Owners of in-ground pools want the floor and the walls kept clean without vacuuming by hand. Their pools already have a booster pump and a floating feed hose. The hose has swivels, a valve that backs a cleaner out of corners, and restrictor discs at the wall fitting.

They need a tracked pool cleaner that runs on this water alone. It wanders over the pool, picks up leaves, twigs, acorns and grit, and keeps them when the pump stops. It should also stir up fine silt for the pool's own filter, and climb the walls. The owner empties it by hand, without tools. It lives in chlorinated water and strong sun, and sand gets everywhere.

The maker is an injection moulder. It has no unscrewing moulds, and rubbery parts must leave the mould in the shape in which they work.

| Need | Target or limit |
|---|---|
| Yearly volume | 20,000 |
| Water at the inlet | 2.2 bar, about 50 l/min |
| Feed connection | leader hose of 9/16 inch (14.3 mm) bore |
| Travel speed on the floor | about 15 m/min |
| Drain covers and debris to pass | 20 mm high, 20 mm across |
| Debris carried | 0.3 kg weighed in water, 2 litres |
| Length, without debris container and loose hoses | 460 mm at most |
| Width | 240 mm at most |
| Height, without debris container | 350 mm at most |
| Mass, without feed hose | 3.6 kg at most |
| Duty | 3 hours a day in season; worn running parts replaceable |
| Factory cost | 60 US dollars at most |

**Design reasoning**

**What the water has to move**

1. **Loads.** The cleaner comes to 3.2 kg. Set down on one edge, a single wheel carries it all: 3.2 × 9.8 = 31 N. Under water I estimate 5.8 N of weight. The suction jets of decision 7 press it down with about 5.2 N more, so it runs on some 11 N.

2. **Driven wheels, with a jet to help.** Thrust from a jet alone would be cheaper. A 3.8 mm jet at 19 m/s gives 0.215 l/s × 19 = 4.1 N. To lift half of 11 N over a 20 mm edge, a wheel of 80 mm rolling radius needs 5.5 × 53/60 = 4.9 N, so the jet alone stalls. Driven wheels at a friction of 0.5 add 5.5 N. With the foam that the walls call for, both sums hold for a full bag. I keep both, and put the jet on a ball that the owner can aim 15 degrees each way.

**One track, one wheel**

3. **Stance.** The track runs on the right over two wheels 220 mm apart. A single wheel stands on the left, midway between them, so the cleaner rests on three points without rocking. A second track would fit in 240 mm, but it adds a wheel, an idler, two axles and four bearings, and it scrubs in every turn. The cost limit settles it. All three large wheels come from one mould, though the rear one doesn't use its gear.

**From a 3.2 mm jet to 15 m/min**

4. **Turbine and gears.** At 30 rpm the wheels cover π × 0.16 × 30 = 15 m/min. A 3.2 mm nozzle passes 0.15 l/s at 19 m/s: 3 N on the vanes at 30 mm, or 0.09 N m. The grip limit of 5.5 N needs 0.44 N m at the wheels. A ratio of 6 to 1 would only just reach that. I take 12 to 1, which gives about 0.9 N m after losses.
   - A 10-tooth pinion on each end of one stainless shaft runs inside a 120-tooth ring in the front and left wheels. It is a single stage, with no intermediate shaft.
   - If one pinion takes the whole 0.1 N m, its teeth push with 21 N, 16 mm out from the root of the shaft's 7.8 mm neck. That bends the neck with 32 × 21 × 16/(π × 7.8³) = 7 MPa, which is little for steel.
   - A guard's baffle runs inside each driven wheel with a 0.6 mm gap, to keep gravel out. The guard stands 3.6 mm off the frame, so a collar on it closes in round the turning shaft.

5. **Track.** The rear wheel is driven by the band's friction, so the band must be tight. It is soft polyurethane, moulded as an oval because it has to leave the mould in its working shape. Its inner length is 908 mm against 924 mm round the rims: 1.7 % of stretch. That replaces a tensioner. Notched lips guide it and let it bend. An idler backs the lower run.
   - The guards hang down to 11 mm and reach 7.4 mm inboard of the rims. A tread that ended at its lip, 3 mm inboard, would let a drain cover's edge strike them. So track and tyre have a lap that reaches 8 mm inboard, over the guards, and the wheels stand far enough out for it to clear the frame by 3 mm.
   - Slits part the track's lap into short blocks, so that it hardly adds to the band's stiffness or pull.

6. **Axles.** Fixed stub axles of glass-filled PBT each carry two R8 ball bearings with plastic races, which need no seal or grease.
   - At the neck beside the block, 31 N at 26.5 mm gives about 3.5 MPa.
   - A heel reaches 20 mm inboard and takes the tilt, so the two screws pull 31 × 52.5/20 = 81 N together. Tilting over the edge of a 12 mm block instead, they would pull 199 N.
   - The idler's axle hangs under the frame and is pushed up against it, so it needs no heel.

**Lifting leaves without blocking the way**

7. **Suction.** The intake narrows from 70 to 55 mm and leads into an upright tube. Two 4 mm jets at its sides draw the water up. One jet on the axis would leave 23 mm on each side, with a feed arm across one of them. Two leave 31.6 mm between them.

8. **Plumbing.** Water enters a mast at the top. A manifold at its foot feeds the thrust jet directly, and the turbine and suction jets through 12 mm soft tubes. Elbows keep every tube bend at 36 mm radius or more. The turbine nozzle, suction jets and elbows are fixed with solvent cement. There are no cables.

9. **Silt.** A branch of the mast feeds a trailing hose about 1 m long, which whips over the floor with wear rings and a foam scrubber. An M6 screw sets its flow.

10. **Bag.** A polyester mesh bag stands on the tube. A flap would hold debris back, but twigs jam it. Instead, a mesh baffle parts the neck from a pouch behind it. A zipper empties the bag, and a twist collar takes it off.

11. **Staying upright.** A sealed float sits high at the rear. A brass block of 21.8 cm³ × 8.5 = 185 g lies low in the right rear corner, where a small mass offsets the float's lift. It is sealed in a box of the frame. The weight then acts 31 mm inside the line from front to left wheel: 5.8 × 0.031 = 0.18 N m at rest, by estimate.

**How each family is made**

- Frame, covers, ballast lid, tube, mast, manifold, elbows, turbine nozzle and suction jets: moulded ASA, for sun and for cementing. The frame's wall is 3.7 mm, and its notches open upward so that axles and shaft drop in.
- Wheels, idler, rotor, bearing carriers and thrust jet: moulded acetal, for running surfaces. Wheel screws, jet retainer, hose clamp and tail orifice are moulded acetal too, and the axles moulded PBT. Bearing seats have six crush ribs, so bearings press in and out.
- Guards, bag collar and cuff ring: moulded PP. Float: two welded HDPE cups.
- Track, tyre, wear rings and hose collars: moulded TPU.
- The M8 threads of axles and wheel screws and the mast's M6 thread are cut after moulding, since there are no unscrewing moulds.
- Drive shaft: turned and hobbed stainless 316. Axle plates: stamped. Ballast, spacers and foam scrubber: sawn.
- Bag: shaped mesh panels with a die-cut baffle and cuff, sewn.
- Bought: ten bearings, 23 tapping screws, the flow screw, O-rings, cross pin, washers, tubes, hose, ear clamps, zipper and tape.

**Assembly, from the floor up**

1. Lay in the ballast and weld its lid.
2. Plumb tube, jets, elbows and manifold on the bench, lower them in, then fit the thrust jet and screw down the tube.
3. Lower in the shaft with rotor, spacers, bearings and carriers. Fit the turbine cover and its tube.
4. Screw down the axles. Fit top cover, mast and guards.
5. Fit wheels and idler, then stretch on tyre and track.
6. Add flow screw, tail hose and float. Sew the bag to its ring, weld the ring into the collar and twist it on.

For service, one slotted screw frees each wheel; on the right, the track comes off first. With the bag and mast off, one screw frees the top cover.

**Check against the brief**

- Volume: moulding and stamping suit 20,000 a year; line capacity to be confirmed.
- Water: 0.15 turbine + 0.22 thrust + 0.36 suction + 0.10 tail = 0.83 l/s, about 50 l/min. To be tested.
- Feed connection: met; a 16.4 mm barb ridge stretches the 14.3 mm hose by 15 %.
- Speed: 15 m/min at 30 rpm. Nothing governs the turbine, so the restrictor discs must trim it. To be tested.
- Passing 20 mm: debris met, with 31.6 mm between the jets. Drain covers to be tested: there is 26 mm under the intake's lip, but the wheels must climb the edge. The guards beside the driven wheels hang down to 11 mm. Track and tyre reach 8 − 7.4 = 0.6 mm further inboard than they do, but end float and lip play can take up 0.4 + 0.3 = 0.7 mm. The lap must be wider, so that the tread always meets the edge first.
- Debris: the bag holds an estimated 2.3 litres; volume and 0.3 kg to be tested.
- Keeping debris: only about 0.7 litre lies below the baffle's edge. A fuller bag may drop some when the pump stops. Missed for a full bag. The pouch must hold 2 litres below the baffle's edge, so bag and baffle must grow; their shape has to be worked out, and tested for drag.
- Walls: 0.5 × 5.2 + 4.1 = 6.7 N against 5.8 N with an empty bag, to be tested. A full load adds 2.9 N: missed. Some 0.3 litre of closed-cell foam under the top cover would carry it, at the cost of 0.5 × 2.9 = 1.5 N of grip on the floor. It leaves 5.8 − 2.9 = 2.9 N at rest, so room for it must be found where the cleaner still stands firm, with the bag empty and full.
- Length 414 mm of 460, width 214 mm of 240, height 305 mm of 350: met.
- Mass 3.2 kg of 3.6: met.
- Silt and duty: to be tested. Bearings, track and tyre are replaceable.
- Chlorine, sun and sand: not shown. The acetal is a UV-stabilised grade. PP and HDPE need such grades too, and the running parts a wear test in sandy pool water.
- Wandering and picking up: to be tested in a pool.
- Emptying by hand: met, by zipper and twist collar.
- Cost: not costed; parts and labour have to be priced against the 60 dollars before release. One track, one wheel mould and a single gear stage serve it.

Weak spots that stay open:

- I estimate that the front rim's grip on the track falls to 5 N once the band has swollen and relaxed, against a need of 4.3 N. Aged bands must be measured before the oval's length is fixed.
- An oval band has a home position, which costs up to an estimated 3 N of drive.
- The track's pull draws the front wheel toward the shaft, so its ring gear meshes less deeply, at an estimated contact ratio of 1.1. That shift has to be measured, and the front axle's seat moved forward to suit.
- The roots of the frame's bosses and ribs are sharp, and must be rounded before its mould is cut.
- The float can't be adjusted, so a trial in water must settle the ballast's size.

**Open points**

The model below doesn't have these yet, and all hold up its release:

- the larger bag and baffle
- the wider lap
- the frame's rounded roots
- the front axle's seat, moved forward by the measured shift
- UV-stabilised grades of PP and HDPE
- the foam

design.py (build123d, millimetres) builds the pieces and their assembly, and ends with product, the parts list, where each made piece names the folder of its shop programs. Part 1 of 3:

FILE: design.py
"""Tracked pressure-side pool cleaner. x points forward, y to the left; the track runs on the right."""
import math
from bisect import bisect
from functools import cache

from build123d import *


DRAFT, FINE_DRAFT, SHUT_OFF = 1.0, 0.6, 4  # the last where the mould's halves shut on each other
WALL_FILLET, RIB_FILLET = 2, 1  # inside corners of the mouldings
SLIP, PIP_H, PIP_W = 0.1, 0.4, 3  # play of a located or cemented fit, on the diameter; the pips that a piece snaps over
PILOT_D, CLEAR_D, BOSS_D, PILOT_DEPTH, AXLE_PILOT_DEPTH = 3.3, 4.6, 8.6, 15, 17.5  # for No. 8 (4.2) tapping screws
CONE_D, CONE_H, CONE_ANGLE = 7.2, 2, 10  # tapered dowels round the screws of axles and bearing carriers, which draw them home without play

# Running gear. Along an axle, 0 is the inner edge of the wheel's rim.
WHEELBASE, AXLE_Z, TREAD = 220, 80, 3
WHEEL_R, WHEEL_W, WHEEL_Y, WHEEL_WALL = AXLE_Z - TREAD, 19, 85, 3.6
IDLER_R, IDLER_W, IDLER_RIBS, IDLER_RIB_H = 37, 18, 60, 0.7  # narrower than a wheel, so that its blades clear the track's teeth
IDLER_Z = TREAD + IDLER_R
TRACK_W, TRACK_TOOTH_R, TYRE_LIP_R, LIP_PLAY, LIP_FLARE = 25, 64, 66, 0.3, 0.4
LAP_W, LAP_R, LAP_SLIT = 5, 76, 2  # inboard the tread laps over the gravel guards, so that it meets a drain cover's edge before they do
TRACK_SINK, TYRE_SINK = 0.9, 0.7  # track and tyre are made so much smaller than their rims, and are stretched on
TRACK_RUN = WHEELBASE - 5  # the track's straight runs as moulded; stretched over the wheelbase they give its preload
NOTCH_DEPTH, NOTCH_MOUTH, NOTCH_ROOT, NOTCH_CLOSES, STRAIGHT_TEETH, END_TEETH = 6.5, 6, 1.6, 0.45, 14, 16
RIB_T, RIB_R, RIB_Z, HUB_RIBS, RIM_RIBS, IDLER_SPOKES = 2.1, 46, 2.4, 24, 36, 12  # behind the faces; a large wheel's hub ribs end at RIB_R, clear of the pinion
SWIRL_H = 0.6
LARGE_BLADE = [(-17, 54), (15, 55), (43, 36), (31, 19), (13, 12), (5, 37)]  # corners, with a point of each arc between them
SMALL_BLADE = [(54, 15), (56, 1), (55, -13), (42, -16), (28, -10), (45, -1)]
IDLER_BLADE = [(-13, 28), (-6, 30), (2, 31), (13, 24), (17, 9), (5, 23)]
BEARING_BORE, BEARING_D, BEARING_W, BEARING_RACE_D = 12.7, 28.575, 6.35, 17.5  # size R8
SEAT_D, SHOULDER_D, HUB_D, JOURNAL_D = 28.8, 25, 35, 12.6
CRUSH_D, CRUSH_R, CRUSH_RIBS = 28.4, 1.5, 6  # ribs in a bearing's seat: the circle of their crests, their radius, their number
INNER_BEARING, OUTER_BEARING, END_FLOAT = -2, 8, 0.4
AXLE_END = OUTER_BEARING + BEARING_W + END_FLOAT
WASHER_T, CAP_D, CAP_H = 1.6, 26, 5.2
CAP_THREAD, CAP_PITCH, CAP_TAP_DRILL, CAP_SHANK, CAP_RUN_OUT, AXLE_THREAD = 8, 1.25, 6.8, 22, 5, 22.5  # M8
AXLE_MOUTH_D, AXLE_MOUTH = 8.4, 4.5  # it clears the plain part of the shank
BLOCK_Y, BLOCK_L, BLOCK_W, BLOCK_H, BLOCK_PITCH = 62, 33, 12, 14, 22
HEEL_L, HEEL_W, PIER_WALL, SADDLE_Y = 20, 12, 2.6, 71  # the heel runs inboard from the middle of the block
PLATE_L, PLATE_W, PLATE_T, PLATE_CORNER = 35, 13, 1.5, 2
NECK_D, FLANGE_D, FLANGE_FLAT, FLANGE_FROM, FLANGE_TO, ABUTMENT_D = 13.6, 19, 8.5, -7.5, -5, 16
GUARD_R, GUARD_T, GUARD_DISH_R, GUARD_DISH, GUARD_WALL, GUARD_RIBS, GUARD_LIP = 69, 2.4, (22, 60), 3, 4, 18, 1.3
SKIRT_R, SKIRT_WALL, BAFFLE_GAP, BAFFLE_T, BAFFLE_TO = 63.5, 2.2, 0.6, 1.5, 5  # the guard's baffle reaches into a skirt round the ring gear
GUARD_COLLAR = 3  # round the shaft, from the guard's back toward the frame

# Gearing: a pinion on each end of the shaft runs in the ring gear of a wheel, 12 to 1
MODULE, PINION_TEETH, RING_TEETH, SHIFT, PRESSURE_ANGLE = 1, 10, 120, 0.3, 20
# The contact ratio is 1.5, and the teeth run from 0.55 under to 0.2 over their centre distance; the track draws the front wheel toward the shaft.
PINION_BACKLASH, RING_BACKLASH, RING_ADDENDUM, RING_DEDENDUM, GEAR_W = 0.1, 0.35, 1, 1.6, 8
GEAR_CENTRES = MODULE * (RING_TEETH - PINION_TEETH) / 2
PINION_D = MODULE * (PINION_TEETH + 2 + 2 * SHIFT)
FRONT_X, REAR_X = WHEELBASE / 2, -WHEELBASE / 2
SHAFT_X = FRONT_X - GEAR_CENTRES
LEFT_X = SHAFT_X - GEAR_CENTRES
SHAFT_D, SHAFT_SEAT_D, SHAFT_END, SHAFT_NECK_D, SHAFT_NECK_Y, SHAFT_SEAT_Y, SHAFT_CHAMFER = 13, 12.71, 99.5, 7.8, 80, 56, 0.5

# Turbine
ROTOR_R, ROTOR_W, ROTOR_Y, ROTOR_DISC, VANES, VANE_T = 36, 18, -30, 2.5, 12, 2
ROTOR_HUB_D, ROTOR_HUB_FROM, ROTOR_HUB_TO, PIN_D, PIN_L, PIN_Y = 19, -45, -3, 3, 18, -8
SPACER_D, SPACER_WALL, SPACER_PLAY = 17, 1.8, 0.4
CARRIER_Y, CARRIER_W, CARRIER_PITCH, CARRIER_EAR, CARRIER_LIP = 61, 11, 45, 4, 2.8
SHAFT_BEARING_Y = CARRIER_Y + CARRIER_W / 2 - CARRIER_LIP - BEARING_W
HOOD_R, HOOD_W, HOOD_WALL, HOOD_EAR, HOOD_CORNER = 42, 28, 3, 3, 4.5
HOOD_SCREWS = [(SHAFT_X + HOOD_R + 7.5, ROTOR_Y), (SHAFT_X - 22, ROTOR_Y + HOOD_W / 2 + 7.5)]
NOZZLE_X, NOZZLE_Y, NOZZLE_Z, NOZZLE_D, NOZZLE_L, JET_BORE = SHAFT_X - HOOD_R - 2, ROTOR_Y - 2.5, AXLE_Z + 30, 9, 17, 3.2

# Frame. Rows: height, how far the sides stand in, how far the ends stand in.
HALF_W, RIM_Z, CORNER_R, FRAME_WALL = 74, 92, 12, 3.7
NOSE_X, NOSE_SLANT, STERN_X, STERN_SLANT = 116, -0.35, -153, 0.24
FLOOR_Z, SHELF_BEND = 34, 70
HULL = [(FLOOR_Z - FRAME_WALL, 27, 14), (51, 22, 2), (56, 1, 1), (RIM_Z, 0, 0)]
HULL_ROOM = [(FLOOR_Z, 29.9, 16.1), (54, 25, 5), (59, 4.6, 4.6), (RIM_Z + 1, FRAME_WALL, FRAME_WALL)]
MOUTH_D, MOUTH_Z, THROAT_D, TUBE_FOOT_Z, TUBE_PITCH, TUBE_FLANGE = 70, 26, 55, 52, 60, 3.6
SKIRT_FROM, SKIRT_TO, SKIRT_Z, SHAFT_SLOT = 30, 70, 62, 15
SIDE_RIBS, NOSE_RIBS, STERN_RIBS = [(-78, -1), (21, -1), (88, -1), (-95, 1), (22, 1)], (-30, 42), (-38, 30)
# The ballast lies sealed in a box of the frame, low in the right rear corner, where it best offsets the float's lift. x, y: the middle of its square end
BALLAST_L, BALLAST_W, BALLAST_H, BALLAST_X, BALLAST_Y = 45, 22, 22, -79, -25.5
BALLAST_PLAY, BOX_WALL, LID_T, LID_SPIGOT = 0.3, 2.4, 2, 0.8
DIRECTOR_H, DIRECTOR_AT, DIRECTOR_R, MELT_TIP, LID_PIP_PITCH = 0.4, 1.4, 1, 0.1, 24  # the lid's energy director: height, distance from the ballast, corners, flat of its tip
DRAINS, FLOOR_RIBS, FLOOR_RIB_H = [(-113, 24), (-81, 24), (31, 26), (53, 26), (76, 26)], (20, 42, 64, 87), 20
PAD_X, PAD_T, POCKET_W, POCKET_TOP = -134, 3, 19, 87

# Top cover: a deck with a long flat shoulder on the right and a hump on each side, ahead of the middle, and a spine that is blended into it.
COVER_WALL, COVER_DRAFT, COVER_SCREW_X, COVER_SEAT_Z, COVER_WELL_D, COVER_HOLE_D, COVER_SLOT_W = 4, 3, 21, 140, 9.5, 76, 23
RIGHT_SHOULDER_R, LEFT_SHOULDER_R, STERN_R, ROLL_OFF = 18, 11, 30, 70  # the deck rolls off over these radii, until it falls at that angle
# Each row of the deck: y, then its heights at DECK_STATIONS from stern to nose.
DECK_STATIONS = (0, 0.15, 0.3, 0.43, 0.55, 0.67, 0.79, 0.87, 0.94, 1)
DECK = [
    (-75, 150, 154, 156, 156, 149, 154, 153, 143, 129, 111),
    (-50, 149, 152, 154, 154, 146, 151, 150, 141, 126, 104),
    (-25, 146, 149, 152, 151, 141, 142, 141, 134, 120, 99),
    (0, 144, 146, 148, 146, 137, 137, 136, 130, 117, 98),
    (20, 141, 143, 144, 140, 134, 135, 134, 128, 116, 98),
    (42, 134, 134, 134, 132, 134, 138, 137, 130, 119, 101),
    (60, 129, 128, 127, 128, 138, 146, 141, 134, 124, 107),
    (75, 127, 126, 125, 127, 139, 148, 143, 135, 127, 113),
]
# The spine swells round the vacuum tube and runs out at the nose. Rows: x, half width of its crown, height.
SPINE = [(-175, 20, 100), (-125, 20, 144), (-98, 26, 158), (-70, 38, 163), (-35, 46, 166), (-10, 42, 167), (10, 30, 167), (28, 19, 166), (48, 15, 162), (68, 14, 156), (87, 14, 144), (103, 13, 123), (116, 12, 96), (145, 12, 30)]
SPINE_FLANK, SPINE_EDGE, SPINE_BLEND = 56, 8, 6

# Vacuum tube, mast and manifold are drawn at their heights above the floor.
TUBE_X, MAST_X = -35, -97
TUBE_TOP_Z, BAND_Z, COLLAR_Z, COLLAR_TOP_Z = 228, 210, 216, 248
TUBE_SHAPE = [(31.4, TUBE_FOOT_Z), (31.8, 80), (35, 163), (36.4, BAND_Z)]  # radius, height
TUBE_BORE = [(THROAT_D / 2, TUBE_FOOT_Z + 1.7), (27.9, 80), (31, 163), (32.8, TUBE_TOP_Z)]
TUBE_NECK_R, BAND_R, LUG_R, LUG_W, LUG_Z, LUG_H = 34.3, 37, 35.4, 14, 220.5, 3
BADGE_Z, BADGE_W, BADGE_H, RELIEF = 189, 24, 18, 0.8
FIN_T, FIN_FROM_Z, FIN_TO_Z, FIN_SCREW_X, FIN_SCREWS_Z = 4, 158, 215, -79.5, (167, 207)
MAST_FIN_T, FIN_BOSS_L = 7.5, 13
MAST_D, MAST_FOOT_Z, MAST_SHOULDER_Z, MAST_BARB_Z, MAST_TOP_Z, SPIGOT_D, MAST_CORES_Z = 19, 98, 267, 287, 305, 16, 258  # the barb takes leader hose of 9/16 inch bore
MAST_BORE, INLET_BORE, TAIL_BORE, TAIL_BARB_L, VALVE_BOSS_L, VALVE_CORE_D, VALVE_RUN_OUT = 15, 12.2, 5.4, 19, 15, 4.4, 1.6
ARM_Z, ARM_D, ARM_BORE, ARM_L = 237, 13, 7.6, 62
ARM_PIPS_AT, ARM_PIP_H = 24, 0.32
OUTLET_Z, OUTLET_D, OUTLET_L, FLOW_SCREW_X, FLOW_SCREW_D, FLOW_SCREW_L, FLOW_SEAT, FLOW_OPEN = 193, 13.4, 24, -112, 6, 20, 2.6, 2
FLOAT_X, FLOAT_L, FLOAT_R, FLOAT_WALL, FLOAT_FULLNESS = -168, 112, 33, 4.5, 2.5
MANIFOLD_FOOT_Z, MANIFOLD_TOP_Z, PEG_D = 52, 110, 4.4
GLAND_D, GLAND_Z, GLAND_TOP_Z = 22.2, 104, 107.6  # for O-ring 19 x 2, squeezed radially by 20 %
BARB_D, BARB_RIDGE_D, BARB_BORE, BARB_L, MANIFOLD_BARB_Y = 8.4, 9.4, 6, 12, 11.5  # for hose of 8 bore
VENTURI_Z, VENTURI_Y, VENTURI_BOSS_Y, VENTURI_RISE, VENTURI_BORE = 66, 20, 32.5, 16, 4
INNER_HOSE_D, HOSE_BORE, EAR_CLAMP_W, EAR_CLAMP_AT = 12, 8, 5, 4
HOSE_BEND = 3 * INNER_HOSE_D
ELBOW_Y = MANIFOLD_BARB_Y + BARB_L + HOSE_BEND
ELBOW_L, ELBOW_D, ELBOW_BORE, ELBOW_BARB_AT, STUB_D, STUB_L = ELBOW_Y - VENTURI_BOSS_Y, 11.5, 7, 7.5, 10, 8
FEED_Y, FEED_Z, FEED_RISE = -42, 86, 26  # the elbow that feeds the turbine, and the angle at which its barb points up
THRUST_Z, BALL_R, THRUST_L, THRUST_BORE, RETAINER_PITCH, RETAINER_T, BALL_SEAL_X = 68, 6.5, 30, 3.8, 25, 3.4, 5.25
GATE_FLAT = 0.5  # the scar of a gate lies so far under a face that slides

# Bag. It stands turned a little to the right, past the mast. Rows: rear edge (x, z), front edge (x, z).
COLLAR_R, COLLAR_WALL, LEDGE_R, LEDGE_ARC, COLLAR_TWIST, CLICK = 37.3, 1.7, 34.5, 17, 40, 0.6
CUFF_R, CUFF_FROM_Z, CUFF_RING_TOP_Z, CLOTH, HEM = 33.8, 230, COLLAR_TOP_Z - 1, 0.5, 6
SHEAR_BITE, SHEAR_DEPTH = 0.35, 1.2  # the shear joint of cuff ring and collar: its interference a side, and how far the weld sinks the ring
SHEAR_Z = CUFF_RING_TOP_Z - SHEAR_DEPTH
BAG_TURN, BAG_BELLY, BAG_FILL, BAG_FOLD = 25, 42, 25, 1.8  # it fills out to its belly over BAG_FILL from a hem
BAG = [(-128, 288, 40, 288), (-137, 294, 40, 294), (-146, 308, 40, 308), (-156, 331, 39, 333), (-166, 364, 36, 369), (-173, 402, 31, 408),
       (-182, 460, 19, 466), (-189, 500, 0, 513), (-193, 528, -25, 548), (-195, 547, -51, 570), (-196, 562, -80, 579)]
# A baffle of mesh parts the neck from the pouch behind it, and draws the panels in to a shallow crease. Debris is blown up the neck and over its edge, and stays in the pouch.
BAFFLE_FOOT, BAFFLE_TOP, CREASE, CREASE_W = (-40, 294), (-84, 470), 0.16, 11
LOOP_X, LOOP_H, TAPE_W, TAPE_T = -116, 22, 10, 0.6
# The zipper lies on the right panel, 20 in from the rear edge, and runs out toward the lower corner: x, z.
ZIPPER = [(-175, 558), (-169, 500), (-160, 445), (-151, 390), (-143, 345), (-133, 306)]
ZIP_TAPE_W, ZIP_CHAIN_W, ZIP_PITCH, ZIP_SLIT = 14, 6, 4, 4

# Sweep hose. Each station: the centre of a wear ring, heading, dip, and the ring's free run to the collar before it and after it.
HOSE_D, RING_D, RING_BORE, RING_W, SLEEVE_D, SLEEVE_L = 13, 30, 14.4, 9, 18.5, 19
HOSE_Z, HOSE_FLUTES, FLUTE_DEPTH, FLUTE_R = RING_D / 2, 16, 0.15, 3
STATIONS = [((-233, -35, 94), -122, 60, 14, 0), ((-199, -127, 20), -58, 15, 14, 0), ((-159, -200, HOSE_Z), -66, 0, 3, 2), ((-156, -304, HOSE_Z), -111, 0, 11, 5),
            ((-222, -372, HOSE_Z), -163, 0, 3, 2), ((-312, -342, HOSE_Z), 124, 0, 3, 2), ((-340, -238, HOSE_Z), 88, -4.7, 7, 2)]
LAST_RING, TIP_L = 68, 80  # straight on from the last station to the last ring, and from there to the tip
SCRUBBER_D, SCRUBBER_L, SCRUBBER_AT = 44, 62, 25
CLAMP_W, CLAMP_TAB, CLAMP_LEAN = 7, 17.5, 42

CUT = Mode.SUBTRACT


# ---------------------------------------------------------------- features


def slope(degrees):
    return math.tan(math.radians(degrees))


def polar(radius, degrees):
    return radius * math.cos(math.radians(degrees)), radius * math.sin(math.radians(degrees))


def level(z, x=0, y=0):
    return Plane((x, y, z))


def facing(origin, way):
    """A plane whose normal is the level direction way, and whose y points up."""
    return Plane(origin, x_dir=Vector(0, 0, 1).cross(Vector(way)), z_dir=way)


def outline(corners):
    """A sketch through (x, y) corners; a third number rounds that corner."""
    clockwise = sum(a[0] * b[1] - b[0] * a[1] for a, b in zip(corners, [*corners[1:], corners[0]])) < 0
    with BuildSketch() as sketch:
        Polygon(*[c[:2] for c in (corners[::-1] if clockwise else corners)], align=None)
        for c in corners:
            if len(c) > 2:
                fillet(sketch.vertices().sort_by_distance((*c[:2], 0))[0], c[2])
    return sketch.sketch


def oblong(length, width, radius=0, x=0, y=0):
    return outline([(x + a * length / 2, y + b * width / 2, radius)[: 3 if radius else 2] for a, b in ((-1, -1), (1, -1), (1, 1), (-1, 1))])


def slot(length, width, angle=0):
    with BuildSketch() as sketch:
        SlotOverall(length, width, rotation=angle)
    return sketch.sketch


def pad(sketch, at, height, draft=0, mode=Mode.ADD):
    """Extrudes a sketch from a plane, narrowing by the draft; a negative height goes the other way."""
    with BuildPart() as feature:
        extrude(sketch, abs(height), dir=(0, 0, 1), taper=draft)
        if height < 0:
            mirror(about=Plane.XY, mode=Mode.REPLACE)
    add(at * feature.part, mode=mode)


def turn(profile, at=Plane.XY, mode=Mode.ADD, arc=360):
    """Revolves a sketch, or (radius, height) corners, about the normal of a plane."""
    with BuildPart() as feature:
        revolve(Plane.XZ * (outline(profile) if isinstance(profile, list) else profile), Axis.Z, arc)
    add(at * feature.part, mode=mode)


def pin(at, d, height, draft=0, mode=Mode.ADD):
    """A round boss or hole, d across at the plane, that narrows by the draft."""
    turn([(0, 0), (d / 2, 0), (d / 2 - abs(height) * slope(draft), height), (0, height)], at, mode)


def screw_bosses(places, foot, top, depth=PILOT_DEPTH, cone=0):
    """Bosses with pilot holes, and with a tapered dowel of that height; tall ones are cored out from below."""
    with Locations(*places):
        pin(level(top), BOSS_D, foot - top, -FINE_DRAFT)
        if cone:
            pin(level(top), CONE_D, cone, CONE_ANGLE)
        turn([(0, cone), (PILOT_D / 2 + 0.4, cone), (PILOT_D / 2, cone - 0.8), (PILOT_D / 2 - 0.15, -depth), (0, -depth)], level(top), CUT)
        if top - foot > depth + 4:
            pin(level(foot - 6), 4.4, top - depth - foot + 4, FINE_DRAFT, CUT)


def cone_seat(at):
    """It takes a tapered dowel of the frame."""
    pin(at, CONE_D, CONE_H + 0.2, CONE_ANGLE, CUT)


def bearing_seat(at, depth):
    """A clear bore for an R8 bearing. Its ribs crush and centre the bearing, however the moulding shrinks, without pinching the plastic race."""
    with BuildSketch() as bore:
        Circle(SEAT_D / 2)
        with PolarLocations(CRUSH_D / 2 + CRUSH_R, CRUSH_RIBS, 180 / CRUSH_RIBS):
            Circle(CRUSH_R, mode=CUT)
    pad(bore.sketch, at, depth, mode=CUT)
    turn([(0, 0), (SEAT_D / 2 + 0.3, 0), (CRUSH_D / 2 - 0.1, math.copysign(0.9, depth)), (0, math.copysign(0.9, depth))], at, CUT)


def pips(at, radius, height=PIP_H, ramp=0):
    """Two catches across the x of a plane: square toward it, or with a ramp if they are to let go, and with a long lead-in away from it."""
    with BuildPart() as catches:
        turn([(0, 0), (radius, 0), (radius + height, ramp), (radius + height, 0.45), (radius - 0.05, 1.5), (0, 1.5)])
        Box(4 * radius, PIP_W, 4, mode=Mode.INTERSECT)
    add(at * catches.part)


def barb(at, length=BARB_L):
    turn([(0, 0), (BARB_D / 2, 0), (BARB_D / 2, length - 4), (BARB_RIDGE_D / 2, length - 3.8), (HOSE_BORE / 2 - 0.1, length), (0, length)], at)


def offset_rows(rows, normals, wall):
    """Rows of points moved by a wall's thickness, each row within its own plane."""
    moved = []
    for i, (row, normal) in enumerate(zip(rows, normals)):
        before, after = rows[max(i - 1, 0)], rows[min(i + 1, len(rows) - 1)]
        moved.append([])
        for j, point in enumerate(row):
            along = row[min(j + 1, len(row) - 1)] - row[max(j - 1, 0)]
            way = along.cross(normal).normalized()
            lean = abs(way.dot(along.cross(after[j] - before[j]).normalized()))
            moved[-1].append(point + way * (wall / max(lean, 0.45)))
    return moved


def curve(points, steps=None):
    return Edge.make_spline(points, parameters=steps or list(range(len(points))))


def edges_at(shape, z):
    """The edges that lie level at a height."""
    return shape.edges().filter_by(lambda edge: all(abs((edge @ share).Z - z) < 1e-3 for share in (0, 0.4, 1)))


def vault(rows, foot):
    """A solid lofted through arches; foot gives the point on which an arch's end stands."""
    return Solid.make_loft([Wire([curve(row), *Wire.make_polygon([row[-1], foot(row[-1]), foot(row[0]), row[0]], close=False).edges()]) for row in rows])


# ---------------------------------------------------------------- frame and cover


def nose_x(y):
    return NOSE_X + NOSE_SLANT * y


def stern_x(y):
    return STERN_X + STERN_SLANT * y


def plan(side=0, end=0, corner=CORNER_R):
    """The body seen from above: long on the track's side, short on the single wheel's."""
    y, fore, aft = HALF_W - side, end * math.hypot(1, NOSE_SLANT), end * math.hypot(1, STERN_SLANT)
    return outline([(stern_x(-y) + aft, -y, corner), (nose_x(-y) - fore, -y, corner), (nose_x(y) - fore, y, corner), (stern_x(y) + aft, y, corner)])


def hull(rows, corner, radii=()):
    """radii: of the edge round the floor, and of the two bends of the shelf."""
    def sections(*rows):
        return [level(z) * plan(side, end, corner) for z, side, end in rows]

    start, *bends, top = (Vector(row) for row in rows)
    with BuildPart() as body:
        for before, bend, after, radius in zip([start, *bends], bends, [*bends[1:], top], radii[1:]):
            ways = [(row - bend) / math.hypot(row.X - bend.X, row.Y - bend.Y) for row in (before, after)]
            into, out = (bend + way * radius * slope(SHELF_BEND / 2) for way in ways)
            loft(sections(start, into), ruled=True)
            loft(sections(into, (into + bend * 2 + out) / 4, out))
            start = out
        loft(sections(start, *([] if radii else bends), top), ruled=True)
        if radii:
            fillet(edges_at(body, rows[0][0]), radii[0])
    return body.part


def u_notch(width):
    """Open upward, round about the origin."""
    r, h = width / 2, 30
    with BuildSketch() as sketch:
        Circle(r)
        Polygon((-r, 0), (r, 0), (r + h * slope(SHUT_OFF), h), (-r - h * slope(SHUT_OFF), h), align=None)
    return sketch.sketch


def skirt_outline(top, play=0):
    """The gap in the frame's right wall, or the tab of the cover that fills it."""
    flare = (top - SKIRT_Z) * slope(SHUT_OFF) - play
    return outline([(SKIRT_FROM + play, SKIRT_Z + play), (SKIRT_TO - play, SKIRT_Z + play), (SKIRT_TO + flare, top), (SKIRT_FROM - flare, top)])


def frame_notches(reach):
    """The gaps in the side walls for the axles, the shaft and the cover's skirt."""
    with BuildPart() as notches:
        for x, side, width in ((FRONT_X, -1, NECK_D + 0.4), (REAR_X, -1, NECK_D + 0.4), (LEFT_X, 1, NECK_D + 0.4), (SHAFT_X, 1, SHAFT_SLOT)):
            pad(u_notch(width), facing((x, side * (HALF_W - 5), AXLE_Z), (0, side, 0)), reach)
        pad(skirt_outline(RIM_Z + 15), facing((0, 5 - HALF_W, 0), (0, -1, 0)), reach)
    return notches.part


def axle_rib(foot, top):
    """It ties a boss to the side wall, and takes the tilt of the axle's block."""
    wall = HALF_W - BLOCK_Y - 2
    with BuildPart() as rib:
        pad(outline([(-BLOCK_W / 2 - 2.5, foot - 1.5), (wall, foot + 3), (wall, top), (-BLOCK_W / 2, top)]), Plane.XZ.offset(-2), 4)
        pad(oblong(40, 2.3), level(foot - 2), 30, FINE_DRAFT, Mode.INTERSECT)
    return rib.part


def heel_pier():
    """The heel of an axle bears on it; y runs outward."""
    inner, outer, top = BLOCK_Y - HEEL_L, BLOCK_Y - BLOCK_W / 2, AXLE_Z - BLOCK_H / 2
    with BuildPart() as pier:
        pad(oblong(HEEL_W, outer - inner, 2, 0, (inner + outer) / 2), level(top), FLOOR_Z - 1 - top, -FINE_DRAFT)
        pad(oblong(HEEL_W - 2 * PIER_WALL, outer - inner - 2 * PIER_WALL, 1, 0, (inner + outer) / 2), level(top), FLOOR_Z - 1 - top, FINE_DRAFT, CUT)
    return pier.part


def ballast_plan(more=0, corner=0):
    """The ballast seen from above, or an outline so much larger; its rear end follows the slant of the stern."""
    y, rear = BALLAST_W / 2 + more, -BALLAST_L - more * math.hypot(1, STERN_SLANT)
    return outline([(*point, corner) if corner else point for point in ((more, -y), (more, y), (rear + STERN_SLANT * y, y), (rear - STERN_SLANT * y, -y))])


BALLAST_PLACE = level(FLOOR_Z, BALLAST_X, BALLAST_Y)
BOX_H = BALLAST_H + BALLAST_PLAY + LID_SPIGOT
TOP_AXLES = [(FRONT_X, -1), (REAR_X, -1), (LEFT_X, 1)]
AXLE_SCREWS = [(x + end * BLOCK_PITCH / 2, side * BLOCK_Y) for x, side in TOP_AXLES for end in (-1, 1)]
IDLER_SCREWS = [(end * BLOCK_PITCH / 2, -BLOCK_Y) for end in (-1, 1)]
CARRIER_SCREWS = [(SHAFT_X + end * CARRIER_PITCH / 2, side * CARRIER_Y) for side in (-1, 1) for end in (-1, 1)]
TUBE_SCREWS = [(TUBE_X + a * TUBE_PITCH / 2, b * TUBE_PITCH / 2) for a in (-1, 1) for b in (-1, 1)]
RETAINER_SCREWS_Z = [THRUST_Z + end * RETAINER_PITCH / 2 for end in (-1, 1)]


@cache
def make_frame():
    tight, wide, shelf_z, lip = WALL_FILLET, WALL_FILLET + FRAME_WALL, 55, MOUTH_D / 2
    within = hull([(z + 1.5, side + 1.5, end + 1.5) for z, side, end in HULL], CORNER_R, (2 * tight,) * 3)
    with BuildPart() as rib:  # it stands above the rim and locates the cover
        face = -COVER_WALL - 0.3
        pad(outline([(-2.6, shelf_z + 2), (-9, shelf_z + 1), (-7, RIM_Z + 3), (face - 1.3, RIM_Z + 3), (face, RIM_Z + 1), (face, RIM_Z), (-2, RIM_Z - 1)]), Plane.XZ.offset(-2), 4)
        pad(oblong(30, 2.8), level(shelf_z), 50, FINE_DRAFT, Mode.INTERSECT)
    with BuildPart() as end_rib:
        add(rib.part)
        pad(outline([(-3.2, shelf_z + 2), (-9, shelf_z + 2), (-9.4, 44), (-7.6, 44), (-3.6, 51)]), Plane.XZ.offset(-1.4), 2.8)
    with BuildPart() as inner_walls:
        pad(oblong(30, POCKET_W + 2 * PAD_T + 2, 0, PAD_X + PAD_T - 15), level(FLOOR_Z), POCKET_TOP + PAD_T - FLOOR_Z)
        pad(oblong(60, POCKET_W + 2 * PAD_T + 2, 0, PAD_X), level(FLOOR_Z), 70, DRAFT, Mode.INTERSECT)
        with Locations(*[Location((x, 0, 0), (0, 0, 90 - 90 * side)) for x, side in TOP_AXLES]):
            add(heel_pier())
        pad(ballast_plan(BALLAST_PLAY + BOX_WALL, 2), BALLAST_PLACE.offset(BOX_H), -BOX_H - 1, -FINE_DRAFT)
        with Locations(*[(x, ROTOR_Y + HOOD_W / 2 - 1) for x in FLOOR_RIBS]):  # from the turbine well to the left wall
            flank = [(3.4, 0), (1.2, 2.6, WALL_FILLET), (1.2, HALF_W)]  # it flares into the well
            pad(outline([*flank, *((-x, *rest) for x, *rest in flank[::-1])]), level(FLOOR_Z + FLOOR_RIB_H), -FLOOR_RIB_H - 1, -FINE_DRAFT)
        add(within, mode=Mode.INTERSECT)
    with BuildPart() as saddle:  # the neck of the idler's axle bears up against it
        pad(oblong(NECK_D + 4, 2.6), level(IDLER_Z + 3, 0, -SADDLE_Y), shelf_z + 3.5 - IDLER_Z - 3, -FINE_DRAFT)
        pin(facing((0, 0, IDLER_Z), (0, -1, 0)), NECK_D, HALF_W, mode=CUT)
    with BuildPart() as frame:
        add(hull(HULL, CORNER_R, (wide, tight, wide)))
        add(hull(HULL_ROOM, CORNER_R - FRAME_WALL, (tight, wide, tight)), mode=CUT)
        with Locations(*[Location((x, side * HALF_W, 0), (0, 0, 90 * side)) for x, side in SIDE_RIBS]):
            add(rib.part)
        with Locations(*[Plane((edge(y), y, 0), x_dir=(way, -way * slant, 0)) for edge, slant, way, ys in ((nose_x, NOSE_SLANT, 1, NOSE_RIBS), (stern_x, STERN_SLANT, -1, STERN_RIBS)) for y in ys]):
            add(end_rib.part)
        add(frame_notches(8), mode=CUT)
        add([inner_walls.part, saddle.part])
        pad(ballast_plan(BALLAST_PLAY), BALLAST_PLACE, BOX_H, -FINE_DRAFT, CUT)
        # pocket for the thrust jet in the rear wall
        pocket = [(-POCKET_W / 2 - 1, MOUTH_Z), (POCKET_W / 2 + 1, MOUTH_Z), (POCKET_W / 2, POCKET_TOP, 6), (-POCKET_W / 2, POCKET_TOP, 6)]
        pad(outline(pocket), facing((PAD_X, 0, 0), (-1, 0, 0)), 30, -DRAFT, CUT)
        for z, d in ((THRUST_Z, 2 * BALL_R + 0.5), *((z, 3.9) for z in RETAINER_SCREWS_Z)):
            pin(facing((PAD_X, 0, z), (1, 0, 0)), d, PAD_T, DRAFT, CUT)
        # intake, narrowing from the suction opening to the throat
        throat = THROAT_D / 2
        turn([(0, MOUTH_Z), (lip + 2.6, MOUTH_Z, 1), (lip + 3, FLOOR_Z - 2), (lip + 1, FLOOR_Z), (throat + 3, TUBE_FOOT_Z - 4), (throat + 2.9, TUBE_FOOT_Z),
              (throat + 1.5, TUBE_FOOT_Z), (throat + 1.3, TUBE_FOOT_Z + 1.5), (0, TUBE_FOOT_Z + 1.5)], level(0, TUBE_X))
        turn([(0, MOUTH_Z), (lip, MOUTH_Z), (lip - 0.3, FLOOR_Z - 3, 6), (throat + 0.2, TUBE_FOOT_Z - 5, 8), (throat, TUBE_FOOT_Z + 2), (0, TUBE_FOOT_Z + 2)], level(0, TUBE_X), CUT)
        # turbine well with its drain slots
        well = level(AXLE_Z, SHAFT_X, ROTOR_Y)
        spread = 2 * (AXLE_Z - FLOOR_Z + 1) * slope(FINE_DRAFT)
        pad(oblong(2 * HOOD_R + spread, HOOD_W + spread, 4), level(FLOOR_Z - 1, SHAFT_X, ROTOR_Y), AXLE_Z - FLOOR_Z + 1, FINE_DRAFT)
        pad(oblong(2 * (HOOD_R - HOOD_WALL), HOOD_W - 2 * HOOD_WALL, 1.5), well, FLOOR_Z - AXLE_Z, FINE_DRAFT, CUT)
        pin(facing((SHAFT_X, ROTOR_Y - HOOD_W / 2 - 1, AXLE_Z), (0, 1, 0)), ROTOR_HUB_D + 2, HOOD_W + 2, mode=CUT)
        with Locations((SHAFT_X, ROTOR_Y)), GridLocations(14, 0, 5, 1):
            pad(slot(17, 6, 90), level(FLOOR_Z), -FRAME_WALL, 2, CUT)
        # bosses
        idler_seat = IDLER_Z + BLOCK_H / 2
        for places, top in ((AXLE_SCREWS, AXLE_Z - BLOCK_H / 2), (IDLER_SCREWS, idler_seat + AXLE_PILOT_DEPTH)):
            with Locations(*[Location((x, y, 0), (0, 0, math.copysign(90, y))) for x, y in places]):
                add(axle_rib(shelf_z, top))
        screw_bosses(AXLE_SCREWS, shelf_z, AXLE_Z - BLOCK_H / 2, AXLE_PILOT_DEPTH, CONE_H)
        screw_bosses(CARRIER_SCREWS, shelf_z, AXLE_Z - CARRIER_EAR, cone=CONE_H)
        screw_bosses(TUBE_SCREWS, FLOOR_Z - 1, TUBE_FOOT_Z)
        for (x, y), toward_well in zip(HOOD_SCREWS, (180, 270)):
            pad(oblong(4.4, 2, 0, 5.8), level(FLOOR_Z - 1, x, y).rotated((0, 0, toward_well)), AXLE_Z - FLOOR_Z - 4, 0.5)
        screw_bosses(HOOD_SCREWS, FLOOR_Z - 1, AXLE_Z)
        with Locations(*IDLER_SCREWS):
            crown = idler_seat + AXLE_PILOT_DEPTH + 2
            turn([(0, idler_seat), (BOSS_D / 2, idler_seat), (BOSS_D / 2 + 0.1, shelf_z), (BOSS_D / 2 - 0.1, crown, 1), (0, crown)])
            pin(level(idler_seat), CONE_D, -CONE_H, CONE_ANGLE)
            pin(level(idler_seat - CONE_H), PILOT_D, AXLE_PILOT_DEPTH + CONE_H, FINE_DRAFT, CUT)
        pin(level(MANIFOLD_FOOT_Z, MAST_X), PEG_D + 5, FLOOR_Z - 1 - MANIFOLD_FOOT_Z, -DRAFT)
        pin(level(MANIFOLD_FOOT_Z, MAST_X), PEG_D + 0.5, FLOOR_Z - MANIFOLD_FOOT_Z, FINE_DRAFT, CUT)
        with Locations(*DRAINS):
            pad(slot(22, 6, 90), level(FLOOR_Z), -FRAME_WALL, 2, CUT)
    return frame.part


def faired(knots, values, at):
    """The value of a fair curve through the given ones; it never overshoots them."""
    rates = [(b - a) / (q - p) for a, b, p, q in zip(values, values[1:], knots, knots[1:])]
    slopes = [rates[0], *(2 * p * q / (p + q) if p * q > 0 else 0 for p, q in zip(rates, rates[1:])), rates[-1]]
    k = min(max(bisect(knots, at) - 1, 0), len(knots) - 2)
    step = knots[k + 1] - knots[k]
    t = (at - knots[k]) / step
    return values[k] + t * t * (3 - 2 * t) * (values[k + 1] - values[k]) + step * t * (1 - t) * ((1 - t) * slopes[k] - t * slopes[k + 1])


def blended(a, b, reach):
    """The greater of two heights, with a fillet where they come within reach of each other."""
    return max(a, b) + reach / 3 * max(1 - abs(a - b) / (2 * reach), 0) ** 3


def roll_off(inside, radius):
    """How far the deck has dropped, so far inside its edge."""
    run, bent = max(radius - inside, 0), radius * math.sin(math.radians(ROLL_OFF))
    return radius - math.sqrt(radius**2 - min(run, bent) ** 2) + max(run - bent, 0) * slope(ROLL_OFF)


def cover_height(x, y):
    aft, edge = x - stern_x(y), HALF_W - 2
    ys, *stations = zip(*DECK)
    xs, crowns, tops = zip(*SPINE)
    deck = faired(DECK_STATIONS, [faired(ys, heights, y) for heights in stations], aft / (nose_x(y) - stern_x(y)))
    spine = faired(xs, tops, x) - blended(abs(y) - faired(xs, crowns, x) + SPINE_EDGE / 2, 0, SPINE_EDGE) * slope(SPINE_FLANK)
    drops = roll_off(edge + y, RIGHT_SHOULDER_R), roll_off(edge - y, LEFT_SHOULDER_R), roll_off(aft, STERN_R)
    return blended(deck, spine, SPINE_BLEND) - math.hypot(*drops)


def crowded(start, end, count):
    """Steps from start to end, closer together toward both ends."""
    return [start + (end - start) * (k / count - 0.8 * math.sin(2 * math.pi * k / count) / (2 * math.pi)) for k in range(count + 1)]


@cache
def cover_body(wall=0.0):
    """The cover's outer shape, or the room a wall's thickness inside it: its plan, drafted upward as far as the skin of deck and spine."""
    def skin(x, y):
        rise = [(cover_height(x + dx, y + dy) - cover_height(x - dx, y - dy)) / 0.2 for dx, dy in ((0.1, 0), (0, 0.1))]
        return Vector(x, y, cover_height(x, y)) + Vector(*rise, -1).normalized() * wall

    below = 2 * bool(wall)
    inside = wall - below * slope(COVER_DRAFT)
    rows = [[skin(x, y) for x in crowded(stern_x(y) - 1, nose_x(y) + 1, 72)] for y in crowded(-HALF_W - 0.5, HALF_W + 0.5, 60)]
    with BuildPart() as body:
        add(vault(rows, lambda end: Vector(end.X, end.Y, FLOOR_Z)))
        pad(plan(inside, inside, CORNER_R - inside), level(RIM_Z - below), 90, COVER_DRAFT, Mode.INTERSECT)
    return body.part


@cache
def make_top_cover():
    top = max(row[2] for row in SPINE)
    with BuildPart() as well:
        pin(level(COVER_SEAT_Z, COVER_SCREW_X), COVER_WELL_D + 4, top - COVER_SEAT_Z, -DRAFT)
        add(cover_body(COVER_WALL / 2), mode=Mode.INTERSECT)
    with BuildSketch() as keyhole:
        with Locations((TUBE_X, 0)):
            Circle(COVER_HOLE_D / 2)
        with Locations(((TUBE_X + MAST_X) / 2, 0)):
            SlotCenterToCenter(TUBE_X - MAST_X, COVER_SLOT_W)
        add(oblong(20, 2 * FIN_BOSS_L + 2, 3, FIN_SCREW_X + 3))  # it passes the bosses of the fin
    with BuildPart() as skirt:
        # it fills the gap in the frame's right wall, astride the shaft
        pad(skirt_outline(RIM_Z, 0.3), Plane.XZ.offset(HALF_W), -COVER_WALL)
        pad(oblong(200, COVER_WALL, 0, SHAFT_X, COVER_WALL / 2 - HALF_W), level(RIM_Z), SKIRT_Z - RIM_Z, FINE_DRAFT, Mode.INTERSECT)
        pad(u_notch(SHAFT_SLOT), Plane((SHAFT_X, 5 - HALF_W, AXLE_Z), x_dir=(-1, 0, 0), z_dir=(0, -1, 0)), 8, mode=CUT)
    with BuildPart() as cover:
        add(cover_body())
        add(cover_body(COVER_WALL), mode=CUT)
        add(skirt.part)
        add(well.part)
        pad(keyhole.sketch, level(RIM_Z + 18), top, mode=CUT)
        pin(level(COVER_SEAT_Z + COVER_WALL, COVER_SCREW_X), COVER_WELL_D, top - COVER_SEAT_Z, -DRAFT, CUT)
        pin(level(COVER_SEAT_Z, COVER_SCREW_X), CLEAR_D, COVER_WALL, mode=CUT)
    return cover.part


def make_ballast():
    with BuildPart() as ballast:
        pad(ballast_plan(), Plane.XY, BALLAST_H)
    return ballast.part


def make_ballast_lid():
    """It is welded onto the ballast's box all round, and keeps the pool's water off the brass; two pips melt down onto the ballast and hold it."""
    half, pip_h = DIRECTOR_H + MELT_TIP / 2, BALLAST_PLAY + DIRECTOR_H
    with BuildPart() as lid:
        pad(ballast_plan(BALLAST_PLAY + BOX_WALL - 0.6, 1.5), Plane.XY, LID_T, DRAFT)
        for side, mode in ((1, Mode.ADD), (-1, CUT)):  # the outer and the inner flank of the energy director
            pad(ballast_plan(DIRECTOR_AT + side * half, DIRECTOR_R + side * half), Plane.XY, -DIRECTOR_H, side * 45, mode)
        pad(ballast_plan(BALLAST_PLAY + SLIP, 1), Plane.XY, -LID_SPIGOT, 10)
        with GridLocations(LID_PIP_PITCH, 0, 2, 1):
            pin(level(-LID_SPIGOT, -BALLAST_L / 2), 2 * (pip_h + MELT_TIP), -pip_h, 45)
    return lid.part


# ---------------------------------------------------------------- wheels, track and axles


def involute(radius, teeth, thickness):
    """Half the angle that a tooth fills at a radius, from its thickness on the pitch circle."""
    pitch_r, pressure = MODULE * teeth / 2, math.radians(PRESSURE_ANGLE)
    roll = math.acos(min(pitch_r * math.cos(pressure) / radius, 1))
    return math.degrees(thickness / 2 / pitch_r + math.tan(pressure) - pressure - math.tan(roll) + roll)


TOOTH = MODULE * (math.pi / 2 + 2 * SHIFT * slope(PRESSURE_ANGLE))
RING_TIP_R, RING_ROOT_R = MODULE * (RING_TEETH / 2 + SHIFT - RING_ADDENDUM), MODULE * (RING_TEETH / 2 + SHIFT + RING_DEDENDUM)


def blade(points):
    with BuildSketch() as sketch:
        with BuildLine():
            for k in (0, 2, 4):
                ThreePointArc(points[k], points[k + 1], points[(k + 2) % 6])
        make_face()
    return sketch.sketch


def wheel_hub(width):
    """The hub's bore, with a seat for a bearing on each side of a shoulder; the wheel screw shuts the bearings in."""
    mouth = OUTER_BEARING + BEARING_W + 0.6
    pin(level(OUTER_BEARING), SHOULDER_D, INNER_BEARING - OUTER_BEARING, DRAFT, CUT)
    pin(level(mouth), SEAT_D + 0.6, width - mouth, -DRAFT, CUT)
    bearing_seat(level(INNER_BEARING), BEARING_W)
    bearing_seat(level(mouth), OUTER_BEARING - mouth)


def wheel_pockets(count, inner, outer, mouth, floor):
    """They core out a ring behind a wheel's face, and leave radial ribs between them."""
    with BuildSketch() as sector:
        Circle(outer)
        Circle(inner, mode=CUT)
        for side in (-1, 1):
            with Locations(Rot(Z=side * 180 / count) * Pos(0, side * (outer - RIB_T / 2))):
                Rectangle(4 * outer, 2 * outer, mode=CUT)
        fillet(sector.vertices(), RIB_FILLET + 0.2)
    with BuildPart() as pocket:
        pad(sector.sketch, level(mouth), floor - mouth, FINE_DRAFT)
        fillet(edges_at(pocket, floor), RIB_FILLET - 0.2)
    with PolarLocations(0, count, 180 / count):
        add(pocket.part, mode=CUT)


@cache
def make_large_wheel():
    back, crown, hub = WHEEL_W - WHEEL_WALL, WHEEL_W / 2 * slope(FINE_DRAFT), HUB_D / 2
    gaps = [polar(r, 360 * k / RING_TEETH + side * involute(r, RING_TEETH, TOOTH + RING_BACKLASH))
            for k in range(RING_TEETH) for r, side in ((RING_TIP_R, -1), (RING_ROOT_R, -1), (RING_ROOT_R, 1), (RING_TIP_R, 1))]
    with BuildPart() as ring_gear:  # fine sand drops out of its teeth into the wider skirt
        turn([(0, back + 1), (0, back - GEAR_W), (SKIRT_R + 1, back - GEAR_W), (SKIRT_R + 1, back + 1)])
        pad(outline(gaps), Plane.XY, WHEEL_W, mode=CUT)
        turn([(RING_ROOT_R - 1, back + 0.3), (RING_ROOT_R + 0.3, back - 1), (RING_ROOT_R + 0.3, back + 0.3)])  # the gaps run out in a chamfer
    with BuildPart() as wheel:
        # the rim is drafted both ways from its middle
        turn([(0, WHEEL_W), (WHEEL_R - crown, WHEEL_W, 1), (WHEEL_R, WHEEL_W / 2), (WHEEL_R - crown, 0, 0.6), (SKIRT_R + 0.5, 0), (SKIRT_R + 0.1, 0.5), (SKIRT_R - 0.1, back),
              (RIB_R + 0.2, back, RIB_FILLET), (RIB_R, RIB_Z), (hub, RIB_Z, 0.5), (hub - 0.1, INNER_BEARING), (0, INNER_BEARING)])
        wheel_hub(WHEEL_W)
        wheel_pockets(HUB_RIBS, hub + 0.6, RIB_R + 4, RIB_Z - 1, back)
        wheel_pockets(RIM_RIBS, SKIRT_R + SKIRT_WALL, WHEEL_R - WHEEL_WALL + 0.2, 0, back)  # their ribs tie the rim to the ring gear
        with PolarLocations(0, 3):
            pad(blade(LARGE_BLADE), level(WHEEL_W), SWIRL_H)
            pad(blade(SMALL_BLADE), level(WHEEL_W), SWIRL_H)
        add(ring_gear.part)
    return wheel.part


@cache
def make_idler():
    back, half, hub = IDLER_W - WHEEL_WALL, IDLER_W / 2, HUB_D / 2
    with BuildPart() as idler:
        turn([(0, INNER_BEARING), (hub - 0.1, INNER_BEARING), (hub, 0, 0.5), (IDLER_R - half * slope(DRAFT), 0, 0.6), (IDLER_R, half), (IDLER_R - half * slope(DRAFT), IDLER_W, 1.2), (0, IDLER_W)])
        with BuildPart(mode=Mode.PRIVATE) as groove:
            for way in (-1, 1):
                pad(outline([(-IDLER_RIB_H, -0.3), (1, -1.3), (1, 1.3), (-IDLER_RIB_H, 0.3)]), level(half + way * (half + 0.1), IDLER_R - 0.2), -way * (half + 0.1), DRAFT)
        with PolarLocations(0, IDLER_RIBS, 180 / IDLER_RIBS):
            add(groove.part, mode=CUT)
        wheel_hub(IDLER_W)
        wheel_pockets(IDLER_SPOKES, hub + 0.6, IDLER_R - WHEEL_WALL, 0, back)
        with PolarLocations(0, 6):
            pad(blade(IDLER_BLADE), level(IDLER_W), SWIRL_H)
    return idler.part


def band_channel(lip_r, floor):
    """Up one side of the channel in which a rim lies: radius, distance from the middle."""
    gap = WHEEL_W / 2 + LIP_PLAY
    return [(lip_r, gap + LIP_FLARE), (floor, gap)]


def band_section(lip_r=TRACK_TOOTH_R, floor=WHEEL_R - TRACK_SINK):
    """Across the track or the tyre: a crowned tread that lies flat on the rim, a lip down each side of it, and inboard a lap over the gravel guard."""
    half, edge = TRACK_W / 2, TRACK_W / 2 + LAP_W
    side = [(lip_r, half, 0.8), *band_channel(lip_r, floor)]
    lap = [(LAP_R, -half, 1), (LAP_R + LAP_W * slope(DRAFT), -edge), (AXLE_Z - edge * slope(DRAFT), -edge, 2)]
    return outline([(AXLE_Z, 0), (AXLE_Z - half * slope(DRAFT), half, 3), *side, *((r, -z, *rest) for r, z, *rest in side[::-1]), *lap])


def track_notch(radius=math.inf):
    """The notches close up as the band bends to a radius."""
    mouth, root = (width / 2 * (1 - NOTCH_CLOSES * WHEEL_R / radius) for width in (NOTCH_MOUTH + 0.8, NOTCH_ROOT))
    return outline([(-1, -mouth), (NOTCH_DEPTH, -root, 0.75 * root), (NOTCH_DEPTH, root, 0.75 * root), (-1, mouth)])


def lap_slit():
    """It parts the track's lap at a notch, so that the lap hardly stiffens the band; x points outward from the lip's edge."""
    pad(slot(2 * LAP_W - 1, LAP_SLIT, 90), facing((LAP_R - TRACK_TOOTH_R - 2, 0, -TRACK_W / 2 - LAP_W), (1, 0, 0)), 10, mode=CUT)


def oval(section):
    """A section carried round both wheels and along both runs."""
    for way in (-1, 1):
        turn(section, Plane((way * TRACK_RUN / 2, 0, 0), x_dir=(0, -way, 0), z_dir=(0, 0, 1)), arc=180)
        pad(section, Plane((-way * TRACK_RUN / 2, 0, 0), x_dir=(0, way, 0), z_dir=(way, 0, 0)), TRACK_RUN)

@cache
def make_track():
    """An endless band, 1.7 % short, so that it grips the wet rims. Its notches leave it so limp that it runs round against less than 3 N."""
    pitch = TRACK_RUN / STRAIGHT_TEETH
    with BuildPart() as track:
        oval(band_section())
        with Locations(*[Rot(Z=half) * Pos(k * pitch - TRACK_RUN / 2, TRACK_TOOTH_R) * Rot(Z=90) for half in (0, 180) for k in range(STRAIGHT_TEETH + 1)]):
            pad(track_notch(), level(-TRACK_W), 2 * TRACK_W, mode=CUT)
            lap_slit()
        with Locations(*[Rot(Z=half) * Pos(TRACK_RUN / 2, 0) * Rot(Z=180 * k / END_TEETH - 90) * Pos(TRACK_TOOTH_R, 0) for half in (0, 180) for k in range(1, END_TEETH)]):
            pad(track_notch(WHEEL_R), level(-TRACK_W), 2 * TRACK_W, mode=CUT)
            lap_slit()
    return track.part


def make_tyre():
    with BuildPart() as tyre:
        turn(band_section(TYRE_LIP_R, WHEEL_R - TYRE_SINK))
    return tyre.part


@cache
def axle_moulding(heel):
    """A stub axle on its block; z runs outward along it. With a heel it stands on the frame, and the heel takes the tilt of the wheel's load; without, it hangs under it."""
    block_z = BLOCK_Y - WHEEL_Y
    middle, journal = Plane.XZ.shift_origin((0, 0, block_z)), JOURNAL_D / 2
    with BuildPart() as axle:
        turn([(0, block_z), (NECK_D / 2, block_z), (NECK_D / 2, FLANGE_FROM), (FLANGE_D / 2, FLANGE_FROM + 0.1), (FLANGE_D / 2, FLANGE_TO), (ABUTMENT_D / 2, FLANGE_TO),
              (ABUTMENT_D / 2, INNER_BEARING), (journal, INNER_BEARING), (journal, AXLE_END - 0.6), (journal - 0.5, AXLE_END), (0, AXLE_END)])
        pips(level(FLANGE_TO + GUARD_LIP + SLIP), ABUTMENT_D / 2)
        with Locations((0, FLANGE_FLAT + 2, 0)):
            Box(FLANGE_D, 4, 20, mode=CUT)  # this flat keys the gravel guard
        for way in (-1, 1):
            pad(slot(BLOCK_L, BLOCK_W), middle, way * BLOCK_H / 2, DRAFT)
            if heel:
                pad(oblong(HEEL_W, heel, 2, 0, -heel / 2), middle, way * BLOCK_H / 2, DRAFT)
        for way in (-1, 1):
            face = middle.offset(way * BLOCK_H / 2)
            pad(oblong(8.5, 6.4, 1.5), face, -way * BLOCK_H / 2, DRAFT, CUT)
            if heel:
                pad(oblong(HEEL_W - 6.4, heel - BLOCK_W / 2 - 3.4, 1.5, 0, (3.4 - heel - BLOCK_W / 2) / 2), face, -way * BLOCK_H / 2, DRAFT, CUT)
            for end in (-1, 1):
                pin(face.shift_origin(face.origin + Vector(end * BLOCK_PITCH / 2, 0, 0)), CLEAR_D + 0.2, -way * BLOCK_H / 2, FINE_DRAFT, CUT)
        inward = Vector(0, 1 if heel else -1, 0)
        for end in (-1, 1):
            cone_seat(facing(Vector(end * BLOCK_PITCH / 2, 0, block_z) - inward * (BLOCK_H / 2), inward))
        pin(level(AXLE_END), CAP_TAP_DRILL, block_z + 2 - AXLE_END, FINE_DRAFT, CUT)
        turn([(0, 0), (AXLE_MOUTH_D / 2 + 0.1, 0), (AXLE_MOUTH_D / 2, -AXLE_MOUTH), (0, -AXLE_MOUTH - AXLE_MOUTH_D / 2)], level(AXLE_END), CUT)
    return axle.part


def tapped_axle(heel):
    """The cored hole takes the wheel screw."""
    r, drill, floor = CAP_THREAD / 2, CAP_TAP_DRILL / 2, -AXLE_THREAD - 2
    with BuildPart() as axle:
        add(axle_moulding(heel))
        turn([(0, 0), (r, 0), (r, -AXLE_THREAD), (drill, -AXLE_THREAD), (drill, floor), (0, floor - drill / slope(59))], level(AXLE_END), CUT)
    return axle.part


def make_axle():
    return tapped_axle(HEEL_L)


def make_idler_axle():
    return tapped_axle(0)


def make_axle_plate():
    with BuildPart() as plate:
        pad(oblong(PLATE_L, PLATE_W, PLATE_CORNER), Plane.XY, PLATE_T)
        with GridLocations(BLOCK_PITCH, 0, 2, 1):
            Hole(CLEAR_D / 2)
    return plate.part


def make_wheel_screw():
    with BuildSketch() as head:
        with BuildLine():
            Polyline((0, CAP_H), (0, 0), (CAP_D / 2, 0), (CAP_D / 2 - 0.1, 2))
            TangentArc((0, CAP_H), (CAP_D / 2 - 0.1, 2), tangent=(1, 0))
        make_face()
    with BuildPart() as screw:
        turn(head.sketch)
        turn([(0, 0), (CAP_THREAD / 2, 0), (CAP_THREAD / 2, 0.8 - CAP_SHANK), (CAP_THREAD / 2 - 0.8, -CAP_SHANK), (0, -CAP_SHANK)])
        pin(level(-CAP_SHANK), 3.4, CAP_SHANK + 1, FINE_DRAFT, CUT)
        turn([(4.6, 0), (4.9, 2), (6.4, 1.7), (6.6, 0)], mode=CUT)  # cored
        pad(oblong(15, 1.6), level(CAP_H), -2.2, 2, CUT)
    return screw.part


def make_gravel_guard():
    """It closes the gear side of a driven wheel: its baffle runs inside the skirt of the ring gear, and the shaft's bearing seat fills its hole."""
    back, front, bore = FLANGE_TO - GUARD_T, FLANGE_TO, (ABUTMENT_D + SLIP) / 2
    (inner, outer), dish, baffle = GUARD_DISH_R, back + GUARD_DISH, SKIRT_R - BAFFLE_GAP
    with BuildSketch() as keyed:
        Circle(FLANGE_D / 2 + SLIP)
        with Locations((0, FLANGE_FLAT + SLIP + 2)):
            Rectangle(FLANGE_D, 4, mode=CUT)
    with BuildPart() as guard:
        turn([(bore, back), (inner, back), (inner + 0.5, dish), (outer - 0.5, dish), (outer, back), (GUARD_R, back), (GUARD_R - 0.1, front), (baffle + 0.1, front),
              (baffle, BAFFLE_TO - 0.4), (baffle - 0.4, BAFFLE_TO), (baffle - BAFFLE_T, BAFFLE_TO), (baffle - BAFFLE_T - 0.1, dish + GUARD_WALL),
              (inner - 2.2, dish + GUARD_WALL), (inner - 2.7, front), (11.2, front), (11, front + GUARD_LIP), (bore, front + GUARD_LIP)])
        with PolarLocations((inner + outer) / 2, GUARD_RIBS, 180 / GUARD_RIBS):
            pad(oblong(outer - inner + 2, 2), level(dish), -GUARD_DISH, DRAFT)
        pad(keyed.sketch, level(back), GUARD_T, mode=CUT)
        pin(level(dish, -GEAR_CENTRES), SHAFT_D + 5, -GUARD_DISH - GUARD_COLLAR, DRAFT)
        pin(level(back - GUARD_COLLAR, -GEAR_CENTRES), SHAFT_D + 0.8, BAFFLE_TO - back + GUARD_COLLAR, -FINE_DRAFT, CUT)
    return guard.part


# ---------------------------------------------------------------- turbine


def pinion_outline():
    root, tip = MODULE * (PINION_TEETH / 2 + SHIFT - 1.25), PINION_D / 2
    base = MODULE * PINION_TEETH / 2 * math.cos(math.radians(PRESSURE_ANGLE))
    with BuildSketch() as sketch:
        with BuildLine():
            for k in range(PINION_TEETH):
                at, step = 360 * k / PINION_TEETH, 360 / PINION_TEETH
                flank = lambda r, side, at=at: polar(r, at + side * involute(r, PINION_TEETH, TOOTH - PINION_BACKLASH))
                for side in (-1, 1):
                    Line(flank(root, side), flank(base, side))
                    ThreePointArc(flank(base, side), flank((base + tip) / 2, side), flank(tip, side))
                ThreePointArc(flank(tip, -1), polar(tip, at), flank(tip, 1))
                ThreePointArc(flank(root, 1), polar(root, at + step / 2), flank(root, -1, at + step))
        make_face()
    return sketch.sketch


# From the end inward: radius, distance from the middle. The neck lets the hob run out.
SHAFT_PROFILE = [(PINION_D / 2 - SHAFT_CHAMFER, SHAFT_END), (PINION_D / 2, SHAFT_END - SHAFT_CHAMFER), (PINION_D / 2, SHAFT_END - GEAR_W), (SHAFT_NECK_D / 2, SHAFT_END - GEAR_W),
                 (SHAFT_NECK_D / 2, SHAFT_NECK_Y), (SHAFT_SEAT_D / 2 - SHAFT_CHAMFER, SHAFT_NECK_Y), (SHAFT_SEAT_D / 2, SHAFT_NECK_Y - SHAFT_CHAMFER), (SHAFT_SEAT_D / 2, SHAFT_SEAT_Y), (SHAFT_D / 2, SHAFT_SEAT_Y - SHAFT_CHAMFER)]


@cache
def make_drive_shaft():
    with BuildPart() as gaps:
        pin(level(SHAFT_END - GEAR_W - 1), SHAFT_D + 1, GEAR_W + 2)
        pad(pinion_outline(), level(SHAFT_END - GEAR_W - 1), GEAR_W + 2, mode=CUT)
        mirror(about=Plane.XY)
    with BuildPart() as shaft:
        turn([(0, SHAFT_END), *SHAFT_PROFILE, *((r, -z) for r, z in SHAFT_PROFILE[::-1]), (0, -SHAFT_END)])
        add(gaps.part, mode=CUT)
        pin(facing((-SHAFT_D, 0, PIN_Y), (1, 0, 0)), PIN_D, 2 * SHAFT_D, mode=CUT)
    return shaft.part
